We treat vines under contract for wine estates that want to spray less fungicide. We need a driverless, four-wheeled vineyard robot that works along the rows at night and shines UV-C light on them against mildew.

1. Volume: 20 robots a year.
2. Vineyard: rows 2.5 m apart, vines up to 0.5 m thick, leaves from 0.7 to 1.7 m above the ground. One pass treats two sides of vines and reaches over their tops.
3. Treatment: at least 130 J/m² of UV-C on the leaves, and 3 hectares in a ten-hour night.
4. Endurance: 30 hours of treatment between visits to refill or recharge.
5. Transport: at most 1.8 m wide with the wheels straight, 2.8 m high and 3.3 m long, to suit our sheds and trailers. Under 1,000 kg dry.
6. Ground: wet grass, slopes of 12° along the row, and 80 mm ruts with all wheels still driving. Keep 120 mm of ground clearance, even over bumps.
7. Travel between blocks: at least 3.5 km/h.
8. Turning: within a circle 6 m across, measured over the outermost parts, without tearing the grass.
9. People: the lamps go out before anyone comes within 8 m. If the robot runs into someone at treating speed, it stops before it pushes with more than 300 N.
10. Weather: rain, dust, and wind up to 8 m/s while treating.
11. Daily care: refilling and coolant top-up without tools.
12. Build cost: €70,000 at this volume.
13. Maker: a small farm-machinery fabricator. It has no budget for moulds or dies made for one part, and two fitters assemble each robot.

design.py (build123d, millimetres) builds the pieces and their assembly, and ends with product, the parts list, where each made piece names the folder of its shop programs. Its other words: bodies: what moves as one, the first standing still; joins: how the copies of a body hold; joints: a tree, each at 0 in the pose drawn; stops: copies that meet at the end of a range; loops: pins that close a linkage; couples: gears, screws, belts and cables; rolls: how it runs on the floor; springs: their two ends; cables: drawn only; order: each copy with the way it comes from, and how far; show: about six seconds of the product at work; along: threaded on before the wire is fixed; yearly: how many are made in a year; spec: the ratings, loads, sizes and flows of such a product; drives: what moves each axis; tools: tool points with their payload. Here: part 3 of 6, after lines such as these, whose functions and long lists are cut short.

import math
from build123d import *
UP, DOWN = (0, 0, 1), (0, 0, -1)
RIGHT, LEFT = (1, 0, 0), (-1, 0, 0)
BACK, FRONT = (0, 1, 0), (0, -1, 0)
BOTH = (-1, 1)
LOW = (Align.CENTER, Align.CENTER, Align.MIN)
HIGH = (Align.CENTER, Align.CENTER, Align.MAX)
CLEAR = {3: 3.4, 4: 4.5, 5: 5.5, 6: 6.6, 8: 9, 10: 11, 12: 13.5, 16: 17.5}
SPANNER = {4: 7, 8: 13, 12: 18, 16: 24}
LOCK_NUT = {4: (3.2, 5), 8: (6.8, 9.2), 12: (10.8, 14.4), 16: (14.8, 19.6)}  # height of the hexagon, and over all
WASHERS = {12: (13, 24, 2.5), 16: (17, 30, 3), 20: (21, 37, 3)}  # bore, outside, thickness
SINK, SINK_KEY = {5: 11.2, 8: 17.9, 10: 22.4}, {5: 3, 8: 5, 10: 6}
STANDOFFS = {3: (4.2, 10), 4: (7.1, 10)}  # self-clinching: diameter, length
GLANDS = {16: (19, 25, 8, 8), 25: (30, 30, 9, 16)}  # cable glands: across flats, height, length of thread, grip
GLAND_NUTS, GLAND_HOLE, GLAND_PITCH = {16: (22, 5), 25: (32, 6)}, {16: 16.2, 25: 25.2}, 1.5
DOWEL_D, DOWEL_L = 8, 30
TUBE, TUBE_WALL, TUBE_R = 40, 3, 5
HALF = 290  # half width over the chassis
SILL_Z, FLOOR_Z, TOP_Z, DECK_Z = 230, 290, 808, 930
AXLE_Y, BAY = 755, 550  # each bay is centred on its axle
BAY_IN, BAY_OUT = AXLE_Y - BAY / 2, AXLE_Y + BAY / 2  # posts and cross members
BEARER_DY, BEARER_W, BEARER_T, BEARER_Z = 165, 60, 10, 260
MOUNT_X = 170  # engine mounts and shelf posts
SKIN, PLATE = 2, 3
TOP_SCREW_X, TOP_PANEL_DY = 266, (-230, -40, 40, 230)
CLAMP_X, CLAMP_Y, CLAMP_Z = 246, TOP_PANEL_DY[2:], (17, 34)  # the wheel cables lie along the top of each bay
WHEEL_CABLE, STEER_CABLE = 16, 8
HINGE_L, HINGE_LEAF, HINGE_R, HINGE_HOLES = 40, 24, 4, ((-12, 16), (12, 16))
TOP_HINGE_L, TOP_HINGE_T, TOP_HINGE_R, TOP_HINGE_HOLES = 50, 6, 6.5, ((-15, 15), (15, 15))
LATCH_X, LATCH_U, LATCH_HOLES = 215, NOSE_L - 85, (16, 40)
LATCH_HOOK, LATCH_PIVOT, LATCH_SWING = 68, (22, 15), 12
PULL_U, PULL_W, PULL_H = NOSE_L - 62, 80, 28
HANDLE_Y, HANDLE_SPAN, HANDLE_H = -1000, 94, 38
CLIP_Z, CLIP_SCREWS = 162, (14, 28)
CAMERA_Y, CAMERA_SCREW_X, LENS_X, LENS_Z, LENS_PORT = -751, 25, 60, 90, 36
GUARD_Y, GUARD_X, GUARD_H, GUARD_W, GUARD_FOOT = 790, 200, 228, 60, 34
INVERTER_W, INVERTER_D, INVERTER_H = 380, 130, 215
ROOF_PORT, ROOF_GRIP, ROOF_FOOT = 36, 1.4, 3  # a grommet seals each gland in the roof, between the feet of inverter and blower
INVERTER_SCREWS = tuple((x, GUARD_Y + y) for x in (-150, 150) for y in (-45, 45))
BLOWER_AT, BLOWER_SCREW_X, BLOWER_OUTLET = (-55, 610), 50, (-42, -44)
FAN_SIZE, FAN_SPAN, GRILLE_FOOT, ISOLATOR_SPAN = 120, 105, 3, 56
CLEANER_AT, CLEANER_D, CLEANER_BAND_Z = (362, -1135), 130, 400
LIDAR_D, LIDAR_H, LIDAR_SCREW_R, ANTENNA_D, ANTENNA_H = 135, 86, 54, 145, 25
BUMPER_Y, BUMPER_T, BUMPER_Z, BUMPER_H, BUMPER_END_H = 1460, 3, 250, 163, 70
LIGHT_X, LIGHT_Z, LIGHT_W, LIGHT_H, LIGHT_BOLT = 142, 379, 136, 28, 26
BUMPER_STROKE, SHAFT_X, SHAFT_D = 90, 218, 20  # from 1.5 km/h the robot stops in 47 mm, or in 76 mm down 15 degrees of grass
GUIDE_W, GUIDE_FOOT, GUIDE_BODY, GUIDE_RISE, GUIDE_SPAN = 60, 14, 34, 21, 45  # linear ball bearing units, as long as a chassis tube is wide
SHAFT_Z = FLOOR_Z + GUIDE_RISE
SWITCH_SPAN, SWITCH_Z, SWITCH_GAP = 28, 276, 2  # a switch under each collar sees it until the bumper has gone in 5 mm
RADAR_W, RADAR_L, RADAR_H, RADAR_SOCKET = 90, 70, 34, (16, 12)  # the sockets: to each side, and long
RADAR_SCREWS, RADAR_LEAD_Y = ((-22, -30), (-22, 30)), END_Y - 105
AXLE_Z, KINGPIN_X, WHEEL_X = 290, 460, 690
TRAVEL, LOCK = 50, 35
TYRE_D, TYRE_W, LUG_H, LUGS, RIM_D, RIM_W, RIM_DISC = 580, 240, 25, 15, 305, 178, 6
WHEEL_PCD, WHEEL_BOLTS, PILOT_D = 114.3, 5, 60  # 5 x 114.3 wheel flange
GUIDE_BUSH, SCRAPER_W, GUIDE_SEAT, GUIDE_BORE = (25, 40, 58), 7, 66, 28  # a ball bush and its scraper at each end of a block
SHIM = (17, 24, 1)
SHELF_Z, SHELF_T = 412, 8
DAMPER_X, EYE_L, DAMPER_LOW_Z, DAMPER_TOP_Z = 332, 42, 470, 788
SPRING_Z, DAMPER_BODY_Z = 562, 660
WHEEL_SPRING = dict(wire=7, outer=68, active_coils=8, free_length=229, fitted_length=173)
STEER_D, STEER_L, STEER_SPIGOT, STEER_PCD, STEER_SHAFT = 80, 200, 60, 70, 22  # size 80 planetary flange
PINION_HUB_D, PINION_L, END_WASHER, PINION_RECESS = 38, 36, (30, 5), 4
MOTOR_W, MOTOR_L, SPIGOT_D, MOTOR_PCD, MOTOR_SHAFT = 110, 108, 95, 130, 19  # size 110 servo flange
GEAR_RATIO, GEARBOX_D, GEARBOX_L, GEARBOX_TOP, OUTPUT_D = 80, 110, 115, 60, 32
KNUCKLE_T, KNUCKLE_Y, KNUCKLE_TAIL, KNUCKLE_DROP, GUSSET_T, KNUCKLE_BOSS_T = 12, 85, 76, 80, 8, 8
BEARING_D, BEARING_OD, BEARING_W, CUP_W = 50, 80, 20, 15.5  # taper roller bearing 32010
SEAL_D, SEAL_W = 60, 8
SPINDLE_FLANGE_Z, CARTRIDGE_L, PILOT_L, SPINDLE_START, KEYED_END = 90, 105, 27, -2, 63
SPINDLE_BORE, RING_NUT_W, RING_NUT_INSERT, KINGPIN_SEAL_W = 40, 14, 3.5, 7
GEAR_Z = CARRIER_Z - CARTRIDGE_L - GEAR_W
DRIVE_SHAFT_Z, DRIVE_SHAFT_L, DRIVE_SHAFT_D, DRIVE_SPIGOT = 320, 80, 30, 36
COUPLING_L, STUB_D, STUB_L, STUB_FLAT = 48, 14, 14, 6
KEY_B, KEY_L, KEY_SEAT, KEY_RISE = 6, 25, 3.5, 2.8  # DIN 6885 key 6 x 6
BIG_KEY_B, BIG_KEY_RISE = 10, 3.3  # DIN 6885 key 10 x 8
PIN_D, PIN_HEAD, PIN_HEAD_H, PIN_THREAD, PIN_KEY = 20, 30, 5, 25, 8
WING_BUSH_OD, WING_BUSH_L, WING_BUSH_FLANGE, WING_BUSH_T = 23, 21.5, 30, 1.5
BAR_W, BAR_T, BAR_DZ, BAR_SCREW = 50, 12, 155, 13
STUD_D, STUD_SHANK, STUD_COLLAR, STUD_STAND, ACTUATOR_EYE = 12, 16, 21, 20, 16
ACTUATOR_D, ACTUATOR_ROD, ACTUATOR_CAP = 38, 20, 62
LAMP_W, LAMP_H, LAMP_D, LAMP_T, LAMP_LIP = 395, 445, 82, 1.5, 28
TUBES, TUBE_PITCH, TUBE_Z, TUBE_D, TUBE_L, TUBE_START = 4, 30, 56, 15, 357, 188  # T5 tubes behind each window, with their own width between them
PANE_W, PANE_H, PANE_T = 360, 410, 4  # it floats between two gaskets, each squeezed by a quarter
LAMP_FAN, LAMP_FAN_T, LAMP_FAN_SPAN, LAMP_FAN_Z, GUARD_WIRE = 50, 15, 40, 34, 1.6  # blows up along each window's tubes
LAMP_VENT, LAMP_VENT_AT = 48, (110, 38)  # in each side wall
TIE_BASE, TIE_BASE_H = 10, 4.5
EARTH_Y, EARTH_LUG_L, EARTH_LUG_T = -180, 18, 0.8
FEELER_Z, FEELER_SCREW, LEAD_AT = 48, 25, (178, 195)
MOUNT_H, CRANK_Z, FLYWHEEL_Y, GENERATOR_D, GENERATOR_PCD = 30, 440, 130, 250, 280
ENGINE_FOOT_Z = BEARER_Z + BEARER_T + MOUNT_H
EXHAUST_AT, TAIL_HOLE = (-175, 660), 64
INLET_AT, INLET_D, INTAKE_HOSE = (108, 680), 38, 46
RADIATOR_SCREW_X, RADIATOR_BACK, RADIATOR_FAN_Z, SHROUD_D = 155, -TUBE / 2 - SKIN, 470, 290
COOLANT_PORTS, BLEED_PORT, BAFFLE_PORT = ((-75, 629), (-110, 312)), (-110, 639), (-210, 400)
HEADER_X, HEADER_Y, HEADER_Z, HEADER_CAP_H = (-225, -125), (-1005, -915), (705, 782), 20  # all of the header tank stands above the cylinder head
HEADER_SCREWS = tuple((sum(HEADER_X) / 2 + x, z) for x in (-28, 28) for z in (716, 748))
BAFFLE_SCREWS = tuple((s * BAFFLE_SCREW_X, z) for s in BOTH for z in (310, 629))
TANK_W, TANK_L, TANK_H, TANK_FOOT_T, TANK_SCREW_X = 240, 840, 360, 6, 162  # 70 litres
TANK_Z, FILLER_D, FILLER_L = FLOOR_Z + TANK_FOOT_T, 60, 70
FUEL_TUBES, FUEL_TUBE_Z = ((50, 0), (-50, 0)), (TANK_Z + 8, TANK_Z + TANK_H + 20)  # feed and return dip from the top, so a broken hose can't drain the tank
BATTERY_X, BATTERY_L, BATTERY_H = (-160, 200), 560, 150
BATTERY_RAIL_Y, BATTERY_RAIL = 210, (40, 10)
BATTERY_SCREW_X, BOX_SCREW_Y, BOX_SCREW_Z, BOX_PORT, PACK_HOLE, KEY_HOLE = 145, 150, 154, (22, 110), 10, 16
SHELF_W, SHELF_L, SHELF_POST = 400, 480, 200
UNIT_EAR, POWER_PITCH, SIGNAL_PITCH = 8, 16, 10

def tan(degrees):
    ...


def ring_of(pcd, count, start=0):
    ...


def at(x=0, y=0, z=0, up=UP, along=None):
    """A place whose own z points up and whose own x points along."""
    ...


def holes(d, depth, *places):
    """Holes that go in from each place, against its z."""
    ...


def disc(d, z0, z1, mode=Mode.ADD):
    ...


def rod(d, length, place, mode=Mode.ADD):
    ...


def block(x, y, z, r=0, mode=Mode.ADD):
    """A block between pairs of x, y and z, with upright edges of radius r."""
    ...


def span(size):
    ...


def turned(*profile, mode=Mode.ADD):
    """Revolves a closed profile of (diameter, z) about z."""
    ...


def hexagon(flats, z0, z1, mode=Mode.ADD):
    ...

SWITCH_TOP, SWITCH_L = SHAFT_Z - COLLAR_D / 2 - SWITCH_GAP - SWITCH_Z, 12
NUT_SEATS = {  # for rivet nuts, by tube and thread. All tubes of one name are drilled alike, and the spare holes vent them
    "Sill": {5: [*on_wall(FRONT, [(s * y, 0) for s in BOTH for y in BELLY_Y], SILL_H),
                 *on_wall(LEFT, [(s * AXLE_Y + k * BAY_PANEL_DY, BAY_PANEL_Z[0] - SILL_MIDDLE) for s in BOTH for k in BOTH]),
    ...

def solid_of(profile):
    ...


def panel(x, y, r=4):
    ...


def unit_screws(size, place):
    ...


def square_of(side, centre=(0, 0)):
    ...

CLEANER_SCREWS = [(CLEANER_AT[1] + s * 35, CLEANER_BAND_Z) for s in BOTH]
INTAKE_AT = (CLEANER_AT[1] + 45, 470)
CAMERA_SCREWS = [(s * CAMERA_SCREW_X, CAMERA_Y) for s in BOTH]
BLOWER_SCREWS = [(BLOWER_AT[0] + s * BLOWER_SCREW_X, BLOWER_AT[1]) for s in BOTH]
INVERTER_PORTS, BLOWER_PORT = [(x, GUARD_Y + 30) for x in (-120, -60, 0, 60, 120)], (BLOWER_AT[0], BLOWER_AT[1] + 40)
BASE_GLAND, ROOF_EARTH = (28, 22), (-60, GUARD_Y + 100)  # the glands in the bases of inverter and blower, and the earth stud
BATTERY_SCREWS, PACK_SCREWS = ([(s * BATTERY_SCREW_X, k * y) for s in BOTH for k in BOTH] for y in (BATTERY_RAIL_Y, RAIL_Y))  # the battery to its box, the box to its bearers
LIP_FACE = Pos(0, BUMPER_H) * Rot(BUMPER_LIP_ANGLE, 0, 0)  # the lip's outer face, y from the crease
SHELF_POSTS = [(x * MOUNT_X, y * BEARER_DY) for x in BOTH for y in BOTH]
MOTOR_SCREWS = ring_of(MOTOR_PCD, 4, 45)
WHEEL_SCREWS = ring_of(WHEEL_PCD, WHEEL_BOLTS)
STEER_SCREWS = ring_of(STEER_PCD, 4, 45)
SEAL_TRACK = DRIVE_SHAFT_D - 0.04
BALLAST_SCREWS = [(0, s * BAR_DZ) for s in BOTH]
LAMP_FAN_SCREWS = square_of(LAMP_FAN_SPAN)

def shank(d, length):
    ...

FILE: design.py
def make_earth_lug():
    """The wire leaves along -y."""
    with BuildPart() as lug:
        disc(8.5, 0, EARTH_LUG_T)
        block(span(3.4), (-9, 0), (0, EARTH_LUG_T))
        rod(4.4, EARTH_LUG_L - 7, at(0, -7, 2.3, FRONT))
        disc(4.3, 0, EARTH_LUG_T, Mode.SUBTRACT)
    return lug.part


def make_dowel():
    with BuildPart() as dowel:
        turned(*solid_of([(DOWEL_D - 1.6, 0), (DOWEL_D, 0.8), (DOWEL_D, DOWEL_L - 0.8), (DOWEL_D - 1.6, DOWEL_L)]))
    return dowel.part


SET_SCREW_L = 8
COUPLING_SCREWS = [at(DRIVE_SHAFT_D / 2, 0, z, RIGHT) for z in (STUB_L / 2 + 1, COUPLING_L - STUB_L / 2 - 1)]


def make_set_screw():
    with BuildPart() as screw:
        shank(6, SET_SCREW_L)
        hexagon(3, -3, 0, Mode.SUBTRACT)
    return screw.part


def make_lock_nut(d):
    with BuildPart() as nut:
        hexagon(SPANNER[d], 0, LOCK_NUT[d][0])
        turned((0, LOCK_NUT[d][0]), (0.94 * SPANNER[d], LOCK_NUT[d][0]), (0.8 * SPANNER[d], LOCK_NUT[d][1]), (0, LOCK_NUT[d][1]))
        disc(d, 0, LOCK_NUT[d][1], Mode.SUBTRACT)
    return nut.part


def plain_ring(bore, outside, t):
    with BuildPart() as ring:
        turned((bore, 0), (outside, 0), (outside, t), (bore, t))
    return ring.part


def make_washer(d):
    return plain_ring(*WASHERS[d])


def make_shim():
    return plain_ring(*SHIM)


def make_end_washer():
    d, t = END_WASHER
    with BuildPart() as washer:
        disc(d, -t, 0)
        CounterSinkHole(CLEAR[8] / 2, SINK[8] / 2, t, 90)
    return washer.part


def make_e_clip():
    with BuildPart() as clip:
        turned((9, 0), (18.5, 0), (18.5, 1.1), (9, 1.1))
        block((0, 10), span(7.6), (0, 1.1), mode=Mode.SUBTRACT)
    return clip.part


def make_key():
    with BuildPart() as key:
        with BuildSketch():
            SlotOverall(KEY_L, KEY_B)
        extrude(amount=KEY_B)
    return key.part


def make_standoff(d):
    return plain_ring(d, *STANDOFFS[d])


def make_shelf_post():
    with BuildPart() as post:
        hexagon(SPANNER[8], 0, SHELF_POST)
        shank(8, 12)
        holes(8, 16, (0, 0, SHELF_POST))
    return post.part


def make_ball_bush():
    bore, outside, length = GUIDE_BUSH
    with BuildPart() as bush:
        turned((bore + 0.04, 0), (outside - 1, 0), (outside, 1), (outside, length - 1), (outside - 1, length), (bore + 0.04, length))
    return bush.part


def make_scraper():
    """The air side lies on z = 0."""
    bore, outside, _ = GUIDE_BUSH
    with BuildPart() as scraper:
        turned((bore, 0), (bore + 3, 0), (bore + 5, 2), (bore + 7, 0), (outside, 0), (outside, SCRAPER_W - 0.8), (outside - 1, SCRAPER_W), (bore + 3, SCRAPER_W), (bore + 3, 3))
    return scraper.part


def make_bumper_guide():
    """It stands on z = 0, with its bore along y."""
    with BuildPart() as unit:
        block(span(GUIDE_W), span(TUBE), (0, GUIDE_FOOT))
        block(span(GUIDE_BODY), span(TUBE), (GUIDE_FOOT, GUIDE_RISE + GUIDE_BODY / 2 + 1))
        chamfer(unit.edges().filter_by(Axis.Y).group_by(Axis.Z)[-1], 4)
        holes(SHAFT_D + 0.04, TUBE, at(0, TUBE / 2, GUIDE_RISE, BACK))
        holes(CLEAR[6], GUIDE_FOOT, *[(s * GUIDE_SPAN / 2, 0, GUIDE_FOOT) for s in BOTH])
    return unit.part


def make_coupling():
    with BuildPart() as coupling:
        disc(DRIVE_SHAFT_D, 0, COUPLING_L)
        for z in (STUB_L + 2, COUPLING_L - STUB_L - 4):  # its two rings of discs
            turned((DRIVE_SHAFT_D - 6, z), (DRIVE_SHAFT_D, z), (DRIVE_SHAFT_D, z + 2), (DRIVE_SHAFT_D - 6, z + 2), mode=Mode.SUBTRACT)
        disc(STUB_D, 0, COUPLING_L, Mode.SUBTRACT)
        holes(6, DRIVE_SHAFT_D / 2, *COUPLING_SCREWS)
    return coupling.part


def make_gland(m):
    """The panel's outer face lies on z = 0."""
    flats, height, thread_l, grip = GLANDS[m]
    with BuildPart() as gland:
        disc(m, -thread_l, height - 5)
        hexagon(flats, 0, 5)
        hexagon(flats, 0.4 * height, height - 6)
        turned((0, height - 6), (flats - 1, height - 6), (flats - 3, height - 2), (grip + 4, height), (0, height))
        disc(grip, -thread_l, height, Mode.SUBTRACT)
    return gland.part


def make_gland_nut(m):
    flats, height = GLAND_NUTS[m]
    with BuildPart() as nut:
        hexagon(flats, 0, height)
        disc(m, 0, height, Mode.SUBTRACT)
    return nut.part


CLAMP_FOOT = 2


def make_cable_clamp():
    """Drawn from its screw, with the cables along y."""
    x = CLAMP_X - TOP_SCREW_X
    with BuildPart() as clamp:
        block((x - 12, 10), span(16), (0, CLAMP_FOOT), 3)
        block((x - 12, x + 12), span(12), (CLAMP_FOOT, CLAMP_Z[1] + 12))
        fillet(clamp.edges().filter_by(Axis.Y).group_by(Axis.Z)[-1], 10)
        for d, z in zip((STEER_CABLE, WHEEL_CABLE), CLAMP_Z):
            holes(d, 12, at(x, 6, z, BACK))
        holes(CLEAR[5], CLAMP_FOOT, (0, 0, CLAMP_FOOT))
    return clamp.part


def make_wing_bush():
    with BuildPart() as bush:
        end = WING_BUSH_T - WING_BUSH_L
        turned((PIN_D, end), (WING_BUSH_OD - 1.4, end), (WING_BUSH_OD, end + 1.2), (WING_BUSH_OD, 0), (WING_BUSH_FLANGE, 0), (WING_BUSH_FLANGE, WING_BUSH_T), (PIN_D, WING_BUSH_T))
    return bush.part


def make_bearing_cup():
    """Its back lies on z = 0."""
    with BuildPart() as cup:
        turned((67.6, 0), (BEARING_OD - 2, 0), (BEARING_OD, 1), (BEARING_OD, CUP_W), (76.4, CUP_W))
    return cup.part


def make_bearing_cone():
    """Inner ring with its rollers; its back lies at z = BEARING_W."""
    with BuildPart() as cone:
        turned((BEARING_D, 0), (56.5, 0), (56.5, 2), (55.6, 2), (61.6, 16), (67, 16), (67, BEARING_W), (BEARING_D + 2, BEARING_W), (BEARING_D, BEARING_W - 1))
        with PolarLocations(32.6, 22), Locations(Pos(0, 0, 8.9) * Rot(0, 14, 0)):
            Cone(3.1, 3.5, 12.4)
    return cone.part


def make_shaft_seal():
    """The air side lies on z = 0."""
    with BuildPart() as seal:
        turned((63.5, 0), (79, 0), (BEARING_OD, 0.8), (BEARING_OD, SEAL_W), (75, SEAL_W), (75, 2.2), (65, 2.2), (65.5, 7.6), (63.5, 7.6), (SEAL_D, 5.8), (63.3, 2.2))
    return seal.part


def make_kingpin_seal():
    """The air side lies on z = 0."""
    with BuildPart() as seal:
        turned((32, 0), (39, 0), (SPINDLE_BORE, 0.8), (SPINDLE_BORE, KINGPIN_SEAL_W), (37, KINGPIN_SEAL_W), (37, 2), (33.4, 2), (33.6, 6.6), (32, 6.6), (SEAL_TRACK, 5), (31.8, 2))
    return seal.part


def make_ring_nut():
    """It bears on z = 0; the collar at its other end is rolled over the nylon locking ring."""
    body = RING_NUT_W - RING_NUT_INSERT
    with BuildPart() as nut:
        turned((BEARING_D, 0), (62, 0), (70, 2), (70, body), (62, body), (62, RING_NUT_W - 1), (60, RING_NUT_W), (55, RING_NUT_W), (55, RING_NUT_W - 0.6), (BEARING_D, RING_NUT_W - 0.6))
        with PolarLocations(35, 4):
            Box(5, 6, 3 * RING_NUT_W, mode=Mode.SUBTRACT)
    return nut.part


def make_hub_cap():
    with BuildPart() as cap:
        turned((SPINDLE_BORE - 6, -10), (SPINDLE_BORE - 1, -10), (SPINDLE_BORE + 0.6, -8), (SPINDLE_BORE + 0.6, 0), (PILOT_D - 4, 0), (PILOT_D - 8, 5), (0, 8), (0, 4), (SPINDLE_BORE - 6, 2))
    return cap.part


def make_tube_plug(w, h, wall, corner):
    with BuildPart() as plug:
        block(span(w), span(h), (0, 3), corner + wall if corner else 0)
        block(span(w - 2 * wall), span(h - 2 * wall), (-12, 0), corner)
        block(span(w - 2 * wall - 4), span(h - 2 * wall - 4), (-12, 0), mode=Mode.SUBTRACT)
    return plug.part


def make_grommet(hole, bore, t):
    """The panel's outer face lies on z = 0."""
    barb = min(3, hole / 6)
    with BuildPart() as grommet:
        turned((bore, -t - 2), (hole + barb / 3, -t - 2), (hole + barb, -t), (hole, -t), (hole, 0), (hole + 6, 0), (hole + 6, 2), (bore, 2))
    return grommet.part


def make_drain_valve(hole, t):
    """A grommet with a duckbill that lets water out and none in; its lips are drawn a little open."""
    bore = 0.6 * hole
    with BuildPart() as valve:
        add(make_grommet(hole, bore, t))
        turned((bore, 2), (bore + 2, 2), (3, 2 + bore), (1, 2 + bore))
    return valve.part


def make_tie_base():
    with BuildPart() as base:
        block(span(TIE_BASE), span(TIE_BASE), (0, TIE_BASE_H), 1)
        holes(4, TIE_BASE_H, at(z=TIE_BASE_H))
    return base.part

# Wheel, drives and dampers


def make_tyre():
    """Drawn about z, from its middle plane."""
    half, bead = TYRE_W / 2, RIM_W / 2
    crown = TYRE_D - 2 * LUG_H
    casing = [(RIM_D, bead), (RIM_D + 32, bead), (400, half - 5), (460, half - 4), (crown - 26, half - 16), (crown - 6, 65), (crown, 0)]
    hollow = [(RIM_D, bead - 16), (400, half - 16), (460, half - 15), (crown - 46, half - 26), (crown - 22, 0)]
    tread = [(430, half - 8), (470, half), (TYRE_D - 36, half), (TYRE_D - 14, half - 25), (TYRE_D - 4, 55), (TYRE_D, 0)]

    def whole(side):
        return [*side, *[(d, -z) for d, z in side[-2::-1]]]

    with BuildPart() as lug:
        with BuildSketch(Plane.YZ.offset(200)):
            Polygon((-46, -12), (-24, -18), (22, 52), (52, half + 2), (20, half + 2), (-4, 60), align=None)
        extrude(amount=TYRE_D / 2 - 195)
    with BuildPart() as tyre:
        with PolarLocations(0, LUGS):
            add([lug.part, Rot(0, 0, 180 / LUGS) * lug.part.mirror(Plane.XY)])
        turned(*whole(tread), mode=Mode.INTERSECT)
        turned(*whole(casing))
        turned(*whole(hollow), mode=Mode.SUBTRACT)
    return tyre.part


RIM_FACE = KINGPIN_X + GEARBOX_L + KNUCKLE_T + CARTRIDGE_L - WHEEL_X


def make_rim():
    bead = RIM_W / 2
    outside = [(RIM_D + 30, bead + 6), (RIM_D + 30, bead), (RIM_D, bead), (RIM_D, bead - 30), (RIM_D - 30, bead - 60)]
    inside = [(RIM_D + 26, bead + 8), (RIM_D + 22, bead + 3), (RIM_D - 6, bead + 3), (RIM_D - 6, bead - 29), (RIM_D - 36, bead - 59)]
    with BuildPart() as rim:
        turned(*outside, *[(d, -z) for d, z in outside[::-1]], *[(d, -z) for d, z in inside], *inside[::-1])
        turned((PILOT_D + 0.1, RIM_FACE), (165, RIM_FACE), (215, RIM_FACE + 20), (RIM_D - 34, RIM_FACE + 20), (RIM_D - 34, RIM_FACE + 20 + RIM_DISC), (212, RIM_FACE + 20 + RIM_DISC), (162, RIM_FACE + RIM_DISC), (PILOT_D + 0.1, RIM_FACE + RIM_DISC))
        holes(CLEAR[12], RIM_DISC, *[(x, y, RIM_FACE + RIM_DISC) for x, y in WHEEL_SCREWS])
    return rim.part


def keyed_shaft(d, z0, z1, width, rise, start=2):
    turned((0, z0), (d - 1.5, z0), (d - 0.02, z0 + 0.75), (d - 0.02, z1 - 0.75), (d - 1.5, z1), (0, z1))
    block((0, d / 2 + rise - 0.3), span(width - 0.02), (z0 + start, z1 - 2))


MOTOR_FLANGE = 12


def make_wheel_motor():
    """Its flange lies on z = 0, with the plug on top."""
    with BuildPart() as motor:
        block(span(MOTOR_W), span(MOTOR_W), (0, MOTOR_FLANGE), 6)
        with BuildSketch(Plane.XY.offset(MOTOR_FLANGE)) as case:
            Rectangle(MOTOR_W, MOTOR_W)
            chamfer(case.vertices(), 31)
        extrude(amount=MOTOR_L - MOTOR_FLANGE)
        chamfer(motor.edges().group_by(Axis.Z)[-1], 3)
        disc(SPIGOT_D - 0.04, -3, 0)
        disc(60, 8, MOTOR_L - 14, Mode.SUBTRACT)
        disc(MOTOR_SHAFT + 0.1, -3, 8, Mode.SUBTRACT)
        holes(CLEAR[8], MOTOR_FLANGE, *[(x, y, MOTOR_FLANGE) for x, y in MOTOR_SCREWS])
    return motor.part


def make_wheel_rotor():
    with BuildPart() as rotor:
        keyed_shaft(MOTOR_SHAFT, -40, -5, KEY_B, KEY_RISE, 7)
        disc(MOTOR_SHAFT - 0.02, -7, 8.1)
        disc(59.8, 8.1, MOTOR_L - 14.1)
    return rotor.part


PLUG_H = 45


def make_motor_plug():
    with BuildPart() as plug:
        turned((0, 0), (38, 0), (38, 8), (32, 10), (32, 34), (26, PLUG_H), (0, PLUG_H))
    return plug.part


def make_gearbox_case():
    """Drawn where the kingpin crosses the axle, with the output along x."""
    with BuildPart() as case:
        rod(GEARBOX_D, GEARBOX_L + GEARBOX_D / 2, at(-GEARBOX_D / 2, up=RIGHT))
        chamfer(case.edges().sort_by(Axis.X)[0], 8)
        disc(72, 0, GEARBOX_TOP)
        with BuildSketch(Plane.YZ.offset(GEARBOX_L)):
            RectangleRounded(GEARBOX_D + 8, GEARBOX_D + 8, 8)
        extrude(amount=-MOTOR_FLANGE)
        rod(SPIGOT_D - 0.04, 3, at(GEARBOX_L, up=RIGHT))
        holes(CLEAR[8], MOTOR_FLANGE, *[at(GEARBOX_L, y, z, RIGHT) for y, z in MOTOR_SCREWS])
        rod(OUTPUT_D + 0.1, GEARBOX_L + 25, at(-20, up=RIGHT), Mode.SUBTRACT)
        rod(70.1, 60, at(35, up=RIGHT), Mode.SUBTRACT)
        disc(34.1, 0, GEARBOX_TOP, Mode.SUBTRACT)
        disc(50.1, 20, 40, Mode.SUBTRACT)
    return case.part


def make_gearbox_output():
    """Drawn along z."""
    with BuildPart() as output:
        face = GEARBOX_L + KNUCKLE_T
        disc(OUTPUT_D - 0.02, -19, face + SPINDLE_START + 1)
        disc(70, 35.05, 94.95)
        keyed_shaft(OUTPUT_D, face + SPINDLE_START, face + KEYED_END - 2, BIG_KEY_B, BIG_KEY_RISE)
    return output.part


def make_gearbox_input():
    with BuildPart() as sleeve:
        disc(34, OUTPUT_D / 2 + 1, GEARBOX_TOP)
        disc(50, 20.05, 39.95)
        disc(MOTOR_SHAFT, DRIVE_SHAFT_Z - AXLE_Z, GEARBOX_TOP, Mode.SUBTRACT)
        block((0, MOTOR_SHAFT / 2 + KEY_RISE), span(KEY_B), (DRIVE_SHAFT_Z - AXLE_Z, GEARBOX_TOP), mode=Mode.SUBTRACT)
    return sleeve.part


STEER_SHOULDER = 30


def make_steering_motor():
    with BuildPart() as motor:
        turned((0, -3), (STEER_SPIGOT - 0.03, -3), (STEER_SPIGOT - 0.03, 0), (STEER_D, 0), (STEER_D, 84), (STEER_D - 4, 85), (STEER_D - 4, 90), (STEER_D, 91), (STEER_D, STEER_L - 3), (STEER_D - 6, STEER_L), (0, STEER_L))
        disc(STEER_SHOULDER + 0.1, -3, 10, Mode.SUBTRACT)
        disc(44.1, 10, 50, Mode.SUBTRACT)
        holes(6, 14, *[at(x, y, 0, DOWN) for x, y in STEER_SCREWS])
    return motor.part


STEER_Z = SHELF_Z + SHELF_T
STEER_SHAFT_END = GEAR_Z + PINION_RECESS + 1 - STEER_Z


def make_steering_shaft():
    shoulder = GEAR_Z + PINION_L - STEER_Z
    with BuildPart() as shaft:
        keyed_shaft(STEER_SHAFT, STEER_SHAFT_END, shoulder + 1, KEY_B, KEY_RISE)
        disc(STEER_SHOULDER, shoulder, 10.05)
        disc(44, 10.05, 49.95)
        holes(8, 19, at(z=STEER_SHAFT_END, up=DOWN))
    return shaft.part


def damper_eye(way):
    rod(30, 20, Pos(Vector(way) * -10) * at(up=way))
    rod(18, EYE_L, Pos(Vector(way) * -EYE_L / 2) * at(up=way))
    rod(12.1, EYE_L, Pos(Vector(way) * -EYE_L / 2) * at(up=way), Mode.SUBTRACT)


def make_damper_body():
    """Drawn from its eye, with the lower spring seat."""
    seat, top = SPRING_Z - DAMPER_LOW_Z, DAMPER_BODY_Z - DAMPER_LOW_Z
    with BuildPart() as body:
        turned((0, 10), (18, 10), (36, 24), (36, seat - 20), (68, seat - 6), (68, seat), (52, seat), (52, seat + 6), (36, seat + 6), (36, top), (0, top))
        damper_eye(BACK)
        holes(12.1, 3 * TRAVEL, (0, 0, top))
    return body.part


def make_damper_rod():
    """Drawn from its eye, with the upper spring seat and the bump stop."""
    seat, stop = SPRING_Z + WHEEL_SPRING["fitted_length"] - DAMPER_TOP_Z, DAMPER_BODY_Z + TRAVEL - DAMPER_TOP_Z
    with BuildPart() as piston:
        turned((0, stop - 2.6 * TRAVEL), (12, stop - 2.6 * TRAVEL), (12, stop), (34, stop), (40, seat - 6), (52, seat - 6), (52, seat), (68, seat), (68, -24), (62, -21), (18, -21), (18, -10), (0, -10))
        damper_eye(RIGHT)
    return piston.part


# Wing actuators: drawn along z from an eye whose pin lies along y


def actuator_eye():
    rod(26, ACTUATOR_EYE, at(0, -ACTUATOR_EYE / 2, 0, BACK))
    block(span(20), span(ACTUATOR_EYE), (0, 18))
    rod(STUD_D, ACTUATOR_EYE, at(0, -ACTUATOR_EYE / 2, 0, BACK), Mode.SUBTRACT)


def make_actuator_head():
    with BuildPart() as head:
        actuator_eye()
        turned((0, 18), (ACTUATOR_D - 6, 18), (ACTUATOR_D, 21), (ACTUATOR_D, ACTUATOR_CAP), (0, ACTUATOR_CAP))
    return head.part


def make_actuator_case(length):
    with BuildPart() as case:
        turned((0, ACTUATOR_CAP), (ACTUATOR_D, ACTUATOR_CAP), (ACTUATOR_D, length - 2), (ACTUATOR_D - 4, length), (ACTUATOR_ROD + 0.1, length), (ACTUATOR_ROD + 0.1, 110), (0, 110))
    return case.part


def make_actuator_rod(length):
    with BuildPart() as ram:
        actuator_eye()
        disc(ACTUATOR_ROD, 18, length)
    return ram.part


# In the lamp modules

TUBE_PINS = [(x, TUBE_Z + z) for x in (-3.2, 3.2) for z in (-4, 4)]


def make_uv_tube():
    """It hangs from its G10q base, whose face lies on y = 0; z runs from the reflector."""
    with BuildPart() as lamp:
        rod(TUBE_D, TUBE_L, at(0, 0, TUBE_Z, FRONT))
        for y in (0, 20 - TUBE_L):
            rod(18.5, 20, at(0, y, TUBE_Z, FRONT))
        for x, z in TUBE_PINS:
            rod(2.4, 6.5, at(x, 0, z, BACK))
    return lamp.part


HOLDER_L = 18


def make_lamp_holder():
    with BuildPart() as holder:  # G10q
        block(span(20), (0, HOLDER_L), (0, TUBE_Z + 11))
        block(span(18), (BAR_DZ - TUBE_START - 8, 0), (0, 3))
        holes(CLEAR[4], 3, (0, BAR_DZ - TUBE_START, 3))
        holes(2.4, 8, *[at(x, 0, z, FRONT) for x, z in TUBE_PINS])
    return holder.part


def make_fan_guard():
    with BuildPart() as guard:
        for d in (16, 27, 38, LAMP_FAN - 1):
            turned((d - 2 * GUARD_WIRE, 0), (d, 0), (d, GUARD_WIRE), (d - 2 * GUARD_WIRE, GUARD_WIRE))
        with PolarLocations(17, 4, 45):
            Box(20, GUARD_WIRE, GUARD_WIRE, align=LOW)
        for x, y in LAMP_FAN_SCREWS:
            rod(8, GUARD_WIRE, Pos(x, y))
        holes(CLEAR[4], GUARD_WIRE, *[(x, y, GUARD_WIRE) for x, y in LAMP_FAN_SCREWS])
    return guard.part


def make_lamp_vent():
    """The wall's outer face lies on z = 0."""
    with BuildPart() as vent:
        turned((LAMP_VENT - 4, -5), (LAMP_VENT, -5), (LAMP_VENT + 1, -LAMP_T), (LAMP_VENT, -LAMP_T), (LAMP_VENT, 0), (LAMP_VENT + 6, 0), (LAMP_VENT + 4, 4), (0, 4), (0, 2), (LAMP_VENT - 4, 2))
        for x, length in ((-16, 24), (-8, 36), (0, 40), (8, 36), (16, 24)):
            block((x - 2.5, x + 2.5), span(length), (2, 4), mode=Mode.SUBTRACT)
    return vent.part


def make_ballast():
    with BuildPart() as ballast:
        block(span(40), span(2 * BAR_DZ + 20), (0, 1.5), 4)
        block(span(40), span(2 * BAR_DZ - 24), (1.5, 62), 2)
        holes(CLEAR[4], 1.5, *[(x, y, 1.5) for x, y in BALLAST_SCREWS])
    return ballast.part


def make_pane():
    with BuildPart() as pane:
        block(span(PANE_W), span(PANE_H), (0, PANE_T))
    return pane.part


def make_feeler_switch():
    """It lies on the tray's side at x = 0, with the feeler along z."""
    with BuildPart() as switch:
        block((0, 28), span(84), (-22, 22), 4)
        holes(4, 12, *[at(0, s * FEELER_SCREW, 0, LEFT) for s in BOTH])
    return switch.part


def make_feeler():
    with BuildPart() as feeler:
        turned((0, 22), (22, 22), (22, 32), (13, 36), (13, 60), (8, 64), (8, 115), (0, 115))
    return feeler.part


# Power unit and electrics


def make_engine():
    """Drawn from the middle of its bay on the floor; the crankshaft lies along y, with the flywheel behind."""
    with BuildPart() as engine:
        block((-85, 85), (-120, 90), (245, 320), 15)  # sump
        block((-105, 105), (-190, 95), (320, 620), 14)  # crankcase and two cylinders
        block((-90, 90), (-160, 80), (620, 700), 10)  # head
        block((-60, 60), (-145, 65), (700, 745), 22)  # rocker cover
        rod(GENERATOR_PCD + 22, FLYWHEEL_Y - 95, at(0, 95, CRANK_Z, BACK))
        rod(110, 30, at(0, -190, CRANK_Z, FRONT))  # crank pulley
        rod(85, 30, at(0, -190, 570, FRONT))  # water pump
        block(span(120), (-225, -223), (380, 618))  # belt guard
        block(span(120), (-225, -190), (616, 618))
        rod(75, 150, at(138, 95, 500, FRONT))  # starter
        rod(68, 75, at(100, -100, 400, RIGHT))  # oil filter
        block((100, 150), (-130, -40), (520, 600), 8)  # injection pump
        rod(48, 170, at(INLET_AT[0], 50, INLET_AT[1], FRONT))  # inlet manifold
        rod(INLET_D, 30, at(INLET_AT[0], -120, INLET_AT[1], FRONT))
        block((-150, -85), (-45, 45), (EXHAUST_AT[1] - 30, EXHAUST_AT[1]), 8)  # exhaust manifold
        block(span(2 * MOUNT_X + 44), (-BEARER_DY - 22, -BEARER_DY + 22), (ENGINE_FOOT_Z, ENGINE_FOOT_Z + 8), 8)  # feet
        block(span(180), (-BEARER_DY - 22, -BEARER_DY + 22), (ENGINE_FOOT_Z, 320))
        for s in BOTH:
            block(sorted((s * 150, s * (MOUNT_X + 22))), (100, BEARER_DY + 22), (ENGINE_FOOT_Z, ENGINE_FOOT_Z + 8), 8)
            block(sorted((s * 80, s * (MOUNT_X + 22))), (100, FLYWHEEL_Y - 4), (ENGINE_FOOT_Z, 350))
        holes(CLEAR[8], 8, *[(x, y, ENGINE_FOOT_Z + 8) for x, y in SHELF_POSTS])
        holes(8, 16, *[at(x, FLYWHEEL_Y, CRANK_Z + z, BACK) for x, z in GENERATOR_SCREWS], *[(x, y, EXHAUST_AT[1]) for x, y in EXHAUST_SCREWS])
    return engine.part


GENERATOR_SCREWS = ring_of(GENERATOR_PCD, 4, 45)
EXHAUST_SCREWS = [(-122, s * 33) for s in BOTH]


def make_generator():
    """Its flange lies on z = 0."""
    with BuildPart() as generator:
        turned((0, 0), (GENERATOR_PCD + 22, 0), (GENERATOR_PCD + 22, 10), (GENERATOR_D - 16, 10), (GENERATOR_D - 16, 92), (180, 104), (0, 104))
        with PolarLocations(GENERATOR_D / 2 - 6, 24, 7.5), Locations((0, 0, 10)):
            Box(10, 5, 80, align=LOW)
        holes(CLEAR[8], 10, *[(x, y, 10) for x, y in GENERATOR_SCREWS])
    return generator.part


def make_silencer():
    x, z = EXHAUST_AT
    with BuildPart() as silencer:
        block((-140, -104), (-44, 44), (z, z + 10), 8)
        block((x - 20, -104), (-18, 18), (z + 2, z + 38), 6)
        rod(36, 80, at(x, 0, z - 60))
        rod(90, 200, at(x, -125, z - 90, BACK))
        rod(32, z - 90 - SILL_Z + 20, at(x, 0, SILL_Z - 20))
        holes(27, 60, at(x, 0, SILL_Z - 20, DOWN))
        holes(CLEAR[8], 10, *[(a, b, z + 10) for a, b in EXHAUST_SCREWS])
    return silencer.part


RADIATOR_NUTS = [at(x, RADIATOR_BACK, z - FLOOR_Z, BACK) for x, z in BAFFLE_SCREWS]
STUB_END, HUB_END = RADIATOR_BACK + 30, RADIATOR_BACK + 46


def make_radiator():
    """Drawn from the middle of its feet's screws, with the core in front and an electric fan behind."""
    back, z = RADIATOR_BACK, RADIATOR_FAN_Z - FLOOR_Z
    with BuildPart() as radiator:
        block(span(340), (back - 40, back), (4, 36), 6)
        block(span(330), (back - 36, back - 4), (36, 322))
        block(span(340), (back - 40, back), (322, 356), 6)
        rod(SHROUD_D, 45, at(0, back - 4, z, BACK))
        rod(SHROUD_D - 14, 25, at(0, back + 41, z, FRONT), Mode.SUBTRACT)
        rod(90, 30, at(0, HUB_END, z, FRONT))
        with Locations(at(0, back + 28, z, BACK)), PolarLocations(85, 7), Locations(Rot(25, 0, 0)):
            Box(90, 44, 2)
        with BuildSketch(Plane(at(0, back + 41, z, BACK))) as guard:  # the fan's finger guard
            for d in range(SHROUD_D - 10, 100, -20):
                Circle(d / 2)
                Circle(d / 2 - 2, mode=Mode.SUBTRACT)
            for angle in (45, -45):
                Rectangle(SHROUD_D - 12, 4, rotation=angle)
        extrude(guard.sketch, 2)
        for d, (x, height) in zip((16, 16, 6), (*COOLANT_PORTS, BLEED_PORT)):
            rod(d, STUB_END - back, at(x, back, height - FLOOR_Z, BACK))
        for s in BOTH:
            block((s * RADIATOR_SCREW_X - 15, s * RADIATOR_SCREW_X + 15), (back - 30, 14), (0, 4))
        holes(CLEAR[6], 4, *[(s * RADIATOR_SCREW_X, 0, 4) for s in BOTH])
        holes(6, 13, *RADIATOR_NUTS)
    return radiator.part


BAFFLE_Y = RADIATOR_BACK + SKIN - BAY_OUT  # its face towards the engine
HEADER_NUTS = [at(x, BAFFLE_Y, z, FRONT) for x, z in HEADER_SCREWS]
HEADER_SPIGOT = (HEADER_X[1] - 15, sum(HEADER_Y) / 2, HEADER_Z[0] - 15)


def make_header_tank():
    """Drawn in place: its bracket reaches under the top member to the baffle, and its cap lies under the top lid."""
    x, y, (low, high) = sum(HEADER_X) / 2, sum(HEADER_Y) / 2, HEADER_Z
    with BuildPart() as tank:
        block(HEADER_X, HEADER_Y, HEADER_Z, 12)
        block((x - 38, x + 38), (BAFFLE_Y, HEADER_Y[0]), (low, 760))
        rod(34, HEADER_CAP_H, at(x, y, high))
        rod(52, HEADER_CAP_H / 2, at(x, y, high + HEADER_CAP_H / 2))
        rod(10, low - HEADER_SPIGOT[2], at(*HEADER_SPIGOT))
        holes(6, 13, *HEADER_NUTS)
    return tank.part


def make_engine_mount():
    with BuildPart() as mount:
        disc(40, 0, MOUNT_H)
        shank(8, BEARER_T)
        disc(8, MOUNT_H, MOUNT_H + 20)
    return mount.part


OUTLET_END = HALF - 30


def make_air_cleaner():
    """Drawn on the floor under its axis, with the outlet towards -x."""
    with BuildPart() as cleaner:
        ribs = [point for z in (320, 340, 360, 430, 450) for point in ((CLEANER_D - 6, z), (CLEANER_D, z + 2), (CLEANER_D, z + 8), (CLEANER_D - 6, z + 10))]
        turned((0, 295), (CLEANER_D - 26, 295), (CLEANER_D - 6, 308), *ribs, (CLEANER_D - 6, 495), (CLEANER_D - 24, 508), (62, 508), (62, 528), (100, 532), (100, 545), (0, 545))
        rod(INLET_D, CLEANER_AT[0] - 20 - OUTLET_END, at(-20, INTAKE_AT[0] - CLEANER_AT[1], INTAKE_AT[1], LEFT))
    return cleaner.part


def make_rain_cap():
    with BuildPart() as cap:
        with BuildSketch(Plane.XZ):
            with BuildLine():
                Polyline((0, 580), (0, 545), (60, 545), (60, 556))
                RadiusArc((60, 556), (0, 580), -88)
            make_face()
        revolve(axis=Axis.Z)
    return cap.part


def make_cleaner_band():
    foot = HALF + SKIN - CLEANER_AT[0]
    with BuildPart() as band:
        block((foot, foot + 26), span(90), (CLEANER_BAND_Z - 20, CLEANER_BAND_Z + 20))
        block((CLEANER_D / 2 - 4, CLEANER_D / 2 + 12), span(14), (CLEANER_BAND_Z - 14, CLEANER_BAND_Z + 14))
        disc(CLEANER_D - 2, CLEANER_BAND_Z - 20, CLEANER_BAND_Z + 20)
        disc(CLEANER_D - 6, CLEANER_BAND_Z - 20, CLEANER_BAND_Z + 20, Mode.SUBTRACT)
        holes(6, 13, *[at(foot, y - CLEANER_AT[1], z, LEFT) for y, z in CLEANER_SCREWS])
    return band.part


def make_starter_battery():
    """It hangs from z = 0."""
    with BuildPart() as battery:
        block(span(50), span(150), (-110, 0), 4)
        for s in BOTH:
            rod(12, 8, at(0, s * 50, -110, DOWN))
        holes(5, 12, *[(0, s * 55, 0) for s in BOTH])
    return battery.part


def make_battery():
    with BuildPart() as battery:
        wide, high = BATTERY_RAIL
        block(BATTERY_X, span(BATTERY_L), (high, high + BATTERY_H), 10)
        for s in BOTH:
            block(BATTERY_X, (s * BATTERY_RAIL_Y - wide / 2, s * BATTERY_RAIL_Y + wide / 2), (0, high), 5)
            rod(18, 12, at(BATTERY_X[0], s * BOX_PORT[0], BOX_PORT[1] - SKIN, LEFT))
        holes(8, 18, *[at(x, y, 0, DOWN) for x, y in BATTERY_SCREWS])
    return battery.part


SOCKET_IN, PLUG_END = 22, 54


def make_battery_socket():
    """The wall's outer face lies on z = 0."""
    with BuildPart() as socket:
        turned(*solid_of([(10, -SOCKET_IN), (10, -12), (25, -12), (25, 0), (32, 0), (32, 4), (22, 4), (22, 22)]))
    return socket.part


def make_battery_plug():
    with BuildPart() as plug:
        turned((22, 4), (30, 4), (30, 34), (26, 38), (18, PLUG_END), (0, PLUG_END), (0, 22), (22, 22))
    return plug.part


def make_fuel_cap():
    with BuildPart() as cap:
        turned((0, 0), (FILLER_D, 0), (FILLER_D, -14), (FILLER_D + 12, -14), (FILLER_D + 12, 4), (FILLER_D, 8), (0, 8))
        block(span(56), span(12), (8, 22), 4)
    return cap.part


def make_level_sender():
    """It screws on a neck like the filler's."""
    with BuildPart() as sender:
        turned((0, 0), (FILLER_D, 0), (FILLER_D, -14), (FILLER_D + 12, -14), (FILLER_D + 12, 4), (FILLER_D, 8), (0, 8))
        hexagon(SPANNER[16], 8, 16)
        disc(20, FUEL_TUBE_Z[0] - TANK_Z - TANK_H - FILLER_L, 0)
    return sender.part


def make_unit(size, fins=0, pitch=POWER_PITCH):
    """An electrical unit on a base plate with two ears, with its terminals along -y."""
    w, l, h = size
    with BuildPart() as unit:
        block(span(w), span(l + 4 * UNIT_EAR), (0, 3), 3)
        block(span(w), span(l), (3, h), 4)
        block(span(w - 12), (-l / 2, 16 - l / 2), (h - 14, h), mode=Mode.SUBTRACT)
        with Locations((0, 8 - l / 2, h - 14)), GridLocations(pitch, 0, int((w - 20) // pitch), 1):
            Cylinder(pitch / 4 + 0.5, 9, align=LOW)
        if fins:
            with Locations((0, 12, h)), GridLocations((w - 20) / fins, 0, fins, 1):
                Box(5, l, 16, mode=Mode.SUBTRACT)
        holes(CLEAR[5], 3, *[(x, y, 3) for x, y in unit_screws(size, (0, 0))])
    return unit.part


def base_gland(x, y):
    d, length = BASE_GLAND
    with Locations((x, y)):
        Cylinder(d / 2, ROOF_FOOT, align=LOW)
        Cylinder(d / 2, length - 3, align=HIGH)
    with Locations((x, y, -length)):
        Cone(d / 2 - 3, d / 2, 3, align=LOW)


def make_inverter():
    with BuildPart() as inverter:
        block(span(INVERTER_W), span(INVERTER_D), (0, INVERTER_H), 6)
        with Locations((0, -INVERTER_D / 2, INVERTER_H / 2 + 12)), Locations(*[(0, 0, 18 * k) for k in range(-4, 5)]):
            Box(INVERTER_W - 30, 24, 9, mode=Mode.SUBTRACT)
        holes(6, 13, *[at(x, y - GUARD_Y, 0, DOWN) for x, y in INVERTER_SCREWS])
        block(span(2 * INVERTER_PORTS[-1][0] + ROOF_PORT + 8), span(INVERTER_D), (0, ROOF_FOOT), mode=Mode.SUBTRACT)
        for x, y in INVERTER_PORTS:
            base_gland(x, y - GUARD_Y)
    return inverter.part


def make_blower():
    with BuildPart() as blower:
        block(span(2 * BLOWER_SCREW_X + 24), (-20, 70), (0, 16), 5)
        rod(100, 110, at(0, -20, 64, BACK))
        with Locations(at(0, -42, 84, FRONT)):
            Cylinder(68, 44)
            Torus(52, 25)
        rod(44, 34, at(0, -42, 84, FRONT))
        rod(30, 70, at(50, -42, 110))
        rod(30, 57, at(*BLOWER_OUTLET, 3))  # blows down into the electrics bay
        block(span(ROOF_PORT + 8), (-20, 70), (0, ROOF_FOOT), mode=Mode.SUBTRACT)
        base_gland(0, BLOWER_PORT[1] - BLOWER_AT[1])
        holes(6, 13, *[at(x - BLOWER_AT[0], 0, 0, DOWN) for x, y in BLOWER_SCREWS])
    return blower.part


def make_blower_filter():
    with BuildPart() as cartridge:
        turned((0, 0), (46, 0), (50, 4), (50, 44), (40, 52), (0, 52))
    return cartridge.part


def make_lidar():
    with BuildPart() as lidar:
        turned((0, 0), (LIDAR_D, 0), (LIDAR_D, 42), (LIDAR_D - 12, 50), (84, 54), (72, 68), (96, LIDAR_H), (0, LIDAR_H))
        holes(6, 13, *[at(x, y, 0, DOWN) for x, y in ring_of(2 * LIDAR_SCREW_R, 4)])
        disc(15.875, LIDAR_H, LIDAR_H + 12)  # 5/8-11 antenna stud
    return lidar.part


def make_antenna():
    with BuildPart() as antenna:
        with BuildSketch(Plane.XZ):
            with BuildLine():
                Polyline((0, ANTENNA_H), (0, 0), (ANTENNA_D / 2 - 8, 0), (ANTENNA_D / 2, 5), (ANTENNA_D / 2, 9))
                RadiusArc((ANTENNA_D / 2, 9), (0, ANTENNA_H), -175)
            make_face()
        revolve(axis=Axis.Z)
        holes(15.875, 15, at(up=DOWN))
    return antenna.part


PANEL_STUD_L = 12


def make_radio_antenna():
    """The roof's outer face lies on z = 0."""
    with BuildPart() as antenna:
        turned((0, -PANEL_STUD_L), (16, -PANEL_STUD_L), (16, 0), (36, 0), (36, 12), (26, 20), (22, 72), (16, 78), (0, 78))
    return antenna.part


def make_beacon():
    """The panel's outer face lies on z = 0."""
    with BuildPart() as beacon:
        turned((0, -PANEL_STUD_L), (25, -PANEL_STUD_L), (25, 0), (70, 0), (70, 22), (64, 24), (62, 60), (50, 72), (24, 78), (0, 78))
    return beacon.part


RADAR_NUTS = [(x, y, 0) for x, y in RADAR_SCREWS]


def make_radar():
    """It hangs from z = 0 and looks along x; the bus runs in and out at its back."""
    with BuildPart() as radar:
        block(span(RADAR_L), span(RADAR_W), (-RADAR_H, 0), 6)
        for s in BOTH:
            rod(12, RADAR_SOCKET[1], at(-RADAR_L / 2, s * RADAR_SOCKET[0], -RADAR_H / 2, LEFT))
        holes(5, 12, *RADAR_NUTS)
    return radar.part


def make_camera():
    with BuildPart() as camera:
        block(span(70), span(36), (0, 70), 4)
        block(span(170), span(40), (70, LENS_Z + 20), 10)
        for s in BOTH:
            rod(24, 6, at(s * LENS_X, -20, LENS_Z, FRONT))
        holes(5, 12, *[at(x, 0, 0, DOWN) for x, y in CAMERA_SCREWS])
    return camera.part


def make_light_bar():
    """Drawn as the bumper's plates are, with a stay that reaches the bolt in the lip."""
    y = LIGHT_Z - BUMPER_Z
    with BuildPart() as light:
        block(span(LIGHT_W + 10), (y - LIGHT_H / 2 - 5, y + LIGHT_H / 2 + 5), (BUMPER_T, 36), 4)
        block(span(LIGHT_W - 1), (y - LIGHT_H / 2 + 0.5, y + LIGHT_H / 2 - 0.5), (-1, BUMPER_T), 3)
        with Locations((0, y, -1)), GridLocations(21, 0, 6, 1):
            Cone(9, 4, 3, align=LOW, mode=Mode.SUBTRACT)
        block(span(20), (y + LIGHT_H / 2, BUMPER_H - 3), (22, 36))
        rod(20, 28, LIP_FACE * Pos(0, LIGHT_BOLT, BUMPER_T))
        holes(6, 12, LIP_FACE * at(0, LIGHT_BOLT, BUMPER_T, DOWN))
    return light.part


def make_bumper_switch():
    """It lies on a wall at z = 0 and looks up along y; its slots set the gap."""
    with BuildPart() as switch:
        with BuildSketch():
            RectangleRounded(SWITCH_SPAN + 14, 18, 2)
            with GridLocations(SWITCH_SPAN, 0, 2, 1):
                SlotOverall(CLEAR[5] + 3, CLEAR[5], rotation=90, mode=Mode.SUBTRACT)
        extrude(amount=3)
        block(span(14), (-9, SWITCH_TOP), (0, SWITCH_L), 2)
    return switch.part


def make_stop_button():
    """The panel's outer face lies on z = 0."""
    with BuildPart() as button:
        turned((0, -13), (22, -13), (22, 0), (29.5, 0), (29.5, 11), (18, 11), (18, 20), (40, 20), (40, 30), (26, 39), (0, 39))
    return button.part


def make_stop_contacts():
    with BuildPart() as contacts:
        disc(29, -13, -SKIN)
        block(span(29.5), span(38), (-47, -13), 2)
        disc(22, -15, -SKIN, Mode.SUBTRACT)
    return contacts.part


def make_isolator():
    """The panel's inner face lies on z = 0."""
    with BuildPart() as isolator:
        block(span(72), span(56), (-50, 0), 8)
        disc(28, 0, 14)
        block(span(26), span(12), (14, 34), 4)
        holes(4, 12, *[(s * ISOLATOR_SPAN / 2, 0, 0) for s in BOTH])
    return isolator.part


def make_fan(size, t, screws):
    """The blades are drawn with the frame"""
    with BuildPart() as fan:
        block(span(size), span(size), (0, t), size / 20)
        disc(size - 4, 0, t, Mode.SUBTRACT)
        disc(0.4 * size, 1, t)
        with PolarLocations(0.31 * size, 7), Locations(Pos(0, 0, 0.44 * t) * Rot(30, 0, 0)):
            Box(0.27 * size, 0.2 * size, 1.2)
        with PolarLocations(size / 3, 4), Locations((0, 0, t - 1)):
            Box(size / 3 - 1, size / 24, 2)
        holes(4, t, *[(x, y, t) for x, y in square_of(screws)])
    return fan.part


def make_grille():
    """Its louvres slope down and out, over a filter mat that isn't drawn"""
    with BuildPart() as grille:
        block(span(FAN_SIZE + 10), span(FAN_SIZE + 10), (0, 14), 6)
        block(span(92), span(96), (0, 14), mode=Mode.SUBTRACT)
        with Locations((0, 0, 9)), GridLocations(0, 12, 1, 8), Locations(Rot(-40, 0, 0)):
            Box(94, 12, 1.5)
        with Locations(*[(x, y, 14) for x, y in square_of(FAN_SPAN)]):
            CounterBoreHole(CLEAR[4] / 2, 5, 14 - GRILLE_FOOT)
    return grille.part


# Fittings


def hinge_leaf(way):
    """Drawn about the pin, which lies along x; the leaf runs along way times y."""
    block(span(HINGE_L), sorted((way * (HINGE_R + 0.5), way * HINGE_LEAF)), (-HINGE_R, SKIN - HINGE_R))
    holes(CLEAR[4], SKIN, *[(x, way * y, SKIN - HINGE_R) for x, y in HINGE_HOLES])


def knuckle(x0, x1, way):
    rod(2 * HINGE_R - 0.4, x1 - x0, at(x0, up=RIGHT))
    block((x0, x1), sorted((way, way * (HINGE_R + 1))), (0.4 - HINGE_R, SKIN - HINGE_R))


def make_fixed_leaf():
    with BuildPart() as leaf:
        hinge_leaf(-1)
        knuckle(-HINGE_L / 2, -8, -1)
        knuckle(8, HINGE_L / 2, -1)
        rod(3.5, HINGE_L, at(-HINGE_L / 2, up=RIGHT))
    return leaf.part


def make_moving_leaf():
    with BuildPart() as leaf:
        hinge_leaf(1)
        knuckle(-7.9, 7.9, 1)
        rod(3.6, HINGE_L, at(-HINGE_L / 2, up=RIGHT), Mode.SUBTRACT)
    return leaf.part


def make_torque_leaf(way):
    """The fixed leaf, with the pin and the outer knuckles, runs along -y."""
    r, half = TOP_HINGE_R, TOP_HINGE_L / 2
    with BuildPart() as leaf:
        block(span(TOP_HINGE_L), sorted((way * (r + 0.5), way * half)), (-r, TOP_HINGE_T - r), 2)
        for x0, x1 in [(-8.9, 8.9)] if way > 0 else [(-half, -9), (9, half)]:
            rod(2 * r - 0.4, x1 - x0, at(x0, up=RIGHT))
            block((x0, x1), sorted((way, way * (r + 3))), (0.4 - r, TOP_HINGE_T - r))
        rod(6 + 0.05 * (way > 0), TOP_HINGE_L, at(-half, up=RIGHT), Mode.SUBTRACT if way > 0 else Mode.ADD)
        with Locations(*[(x, way * y, TOP_HINGE_T - r) for x, y in TOP_HINGE_HOLES]):
            CounterSinkHole(CLEAR[5] / 2, SINK[5] / 2, TOP_HINGE_T, 90)
    return leaf.part


def make_window_clip():
    """It lies on the hood's side, with x from the hood's front, and hooks over the window."""
    front = -SKIN - PLATE
    with BuildPart() as clip:
        block((front, 36), span(14), (0, 7))
        block((4, 32), span(9), (7, 10), 2)
        block((front - 1, front), span(10), (-9, 7))
        holes(4, 7, *[at(x, 0, 0, DOWN) for x in CLIP_SCREWS])
    return clip.part


def make_latch_base():
    """It lies on z = 0, with its lever towards +y."""
    y, z = LATCH_PIVOT
    with BuildPart() as base:
        block(span(22), (0, 50), (0, 9), 3)
        block(span(14), (45, 50), (9, z - 1.5))
        for s in BOTH:
            block(sorted((s * 7.1, s * 11)), (y - 5, y + 5), (9, z + 4))
        rod(3, 22, at(-11, y, z, RIGHT))
        holes(4, 9, *[at(0, u, 0, DOWN) for u in LATCH_HOLES])
    return base.part


def make_latch_lever():
    """Its hook is an arc about the pivot, so a pull on the lid doesn't lift it."""
    reach = LATCH_HOOK - LATCH_PIVOT[0] + 0.5
    with BuildPart() as lever:
        with BuildSketch(Plane.YZ.shift_origin((0, *LATCH_PIVOT))):
            Circle(reach + 3)
            Circle(reach, mode=Mode.SUBTRACT)
            Polygon((0, 1.5), (60, 1.5), (60, -60 * tan(25)), (0, 0), align=None, mode=Mode.INTERSECT)
            panel((-LATCH_PIVOT[0], reach + 1), span(3), 0.2)
            Circle(3.5)
            Circle(3.1 / 2, mode=Mode.SUBTRACT)
        extrude(amount=7, both=True)
    return lever.part


def make_flush_pull():
    with BuildPart() as pull:
        block(span(PULL_W + 10), span(PULL_H + 10), (0, 2), 6)
        block(span(PULL_W), span(PULL_H), (-16, 0), 4)
        block(span(PULL_W - 4), span(PULL_H - 4), (-14, 2), 3, Mode.SUBTRACT)
    return pull.part


def make_handle():
    with BuildPart() as handle:
        with BuildSketch(Plane.XZ) as side:
            Rectangle(HANDLE_SPAN + 16, HANDLE_H, align=(Align.CENTER, Align.MIN))
            Rectangle(HANDLE_SPAN - 16, HANDLE_H - 10, align=(Align.CENTER, Align.MIN), mode=Mode.SUBTRACT)
            fillet(side.vertices().filter_by(lambda v: v.Y > 1), 7)
        extrude(amount=9, both=True)
        holes(6, 13, *[at(s * HANDLE_SPAN / 2, 0, 0, DOWN) for s in BOTH])
    return handle.part


def make_star_knob():
    with BuildPart() as knob:
        with BuildSketch(Plane.XY.offset(10)) as star:
            Circle(16)
            with PolarLocations(18, 7):
                Circle(4.8, mode=Mode.SUBTRACT)
            fillet(star.vertices(), 2)
        extrude(amount=9)
        disc(12, 0, 10)
        shank(5, 10)
    return knob.part


# Assembly

PLACES, BODIES, JOINS = {}, {"chassis": []}, []

JOINTS, STOPS, LOOPS, COUPLES, DRIVES, SPRINGS, WHEELS = [], [], [], [], [], [], []
HERE, TURN = Location(), Rot(0, 0, 180)
SIDES = {"right": HERE, "left": TURN}
ENDS = {"front": HERE, "rear": TURN}


def rounded(vector):
    return [round(value, 4) for value in vector]


def go(way, distance):
    return Vector(way) * distance


def on_face(spots, z, up=UP):
    return [at(x, y, z, up) for x, y in spots]


class Bench:
    """Records an assembly as it is built up: where each copy stands, what it moves with, and the step that puts it in.
    The moves of a step lead from the copy's place outward."""

    def __init__(self, frame=HERE, body="chassis", steps=None):
        self.frame, self.body, self.steps = frame, body, [] if steps is None else steps

    def view(self, place=HERE, body=None):
        return Bench(self.frame * place, body or self.body, self.steps)

    def aside(self, place=HERE, body=None):
        return Bench(self.frame * place, body or self.body)

    def point(self, *xyz):
        return rounded((self.frame * Pos(*xyz)).position)

    def way(self, vector):
        return rounded((self.frame * Pos(Vector(vector))).position - self.frame.position)

    def stand(self, name, place=HERE, body=None, **joins):
        PLACES.setdefault(name, []).append(self.frame * place)
        copy = f"{name}-{len(PLACES[name])}"
        BODIES.setdefault(body or self.body, []).append(copy)
        for kind, others in joins.items():
            JOINS.extend([copy, other, kind] for other in ([others] if isinstance(others, str) else others))
        return copy

    def step(self, copies, *moves):
        if len(moves) == 1:
            self.steps.append({"put": copies, "from": self.way(moves[0].normalized()), "travel": round(moves[0].length, 1)})
        else:
            self.steps.append({"put": copies, "path": [self.way(move) for move in moves]} if moves else {"put": copies})
        return copies

    def put(self, name, place=HERE, *moves, body=None, **joins):
        return self.step([self.stand(name, place, body, **joins)], *moves)[0]

    def push(self, name, places, travel=70, *then, **joins):
        """Screws, nuts and plugs, each of which goes in against its own z."""
        by_way = {}
        for place in places:
            by_way.setdefault(tuple(Bench(place).way(UP)), []).append(self.stand(name, place, **joins))
        return [copy for way, copies in by_way.items() for copy in self.step(copies, go(way, travel), *then)]

    def fit(self, group, name, *moves):
        self.steps.append({"group": name, "steps": group.steps})
        self.step(["@" + name], *moves)

    def joint(self, name, kind, on, moves, xyz, axis, **more):
        JOINTS.append({"name": name, "type": kind, "on": on, "moves": moves, "at": self.point(*xyz), "axis": self.way(axis), **more})


NUT_SETTING = Bench()  # follows the welding and coating of the chassis


def screw_to_chassis(bench, name, d, places, t, *way_in):
    """Screws that pass a thickness t into the chassis, each into a rivet nut of its own."""
    seats = [(f"{tube}-{k}", (frame * seat).position) for tube in NUT_SEATS for k, frame in enumerate(PLACES[tube], 1) for seat in NUT_SEATS[tube].get(d, ())]
    nuts = []
    for place in places:
        nut = bench.view(place * Pos(0, 0, -t))
        tube, = (copy for copy, seat in seats if (seat - nut.frame.position).length < 0.01)
        nuts.append(nut.stand(f"Rivet nut M{d}", crimp=tube))
    NUT_SETTING.step(nuts, go(nut.way(UP), 70))
    bench.push(name, places, *way_in)


def panel_screws(bench, places, t=SKIN, *way_in):
    screw_to_chassis(bench, "Button screw M5x16", 5, places, t, *way_in)


def fit_glands(bench, m, places, t=SKIN, *nut_way):
    """Each place lies on the outer face of a sheet t thick."""
    bench.push(f"Gland M{m}", places, 40)
    bench.push(f"Gland nut M{m}", [place * at(z=-t, up=DOWN) for place in places], *(nut_way or [30]))


def bumper_frame():
    return at(0, -BUMPER_Y, BUMPER_Z, BACK, LEFT)


def corner_frame(end, side):
    return Pos(0, -AXLE_Y if end == "front" else AXLE_Y) * SIDES[side]


SHAFTS = [(s * SHAFT_X, SHAFT_Z - BUMPER_Z) for s in BOTH]
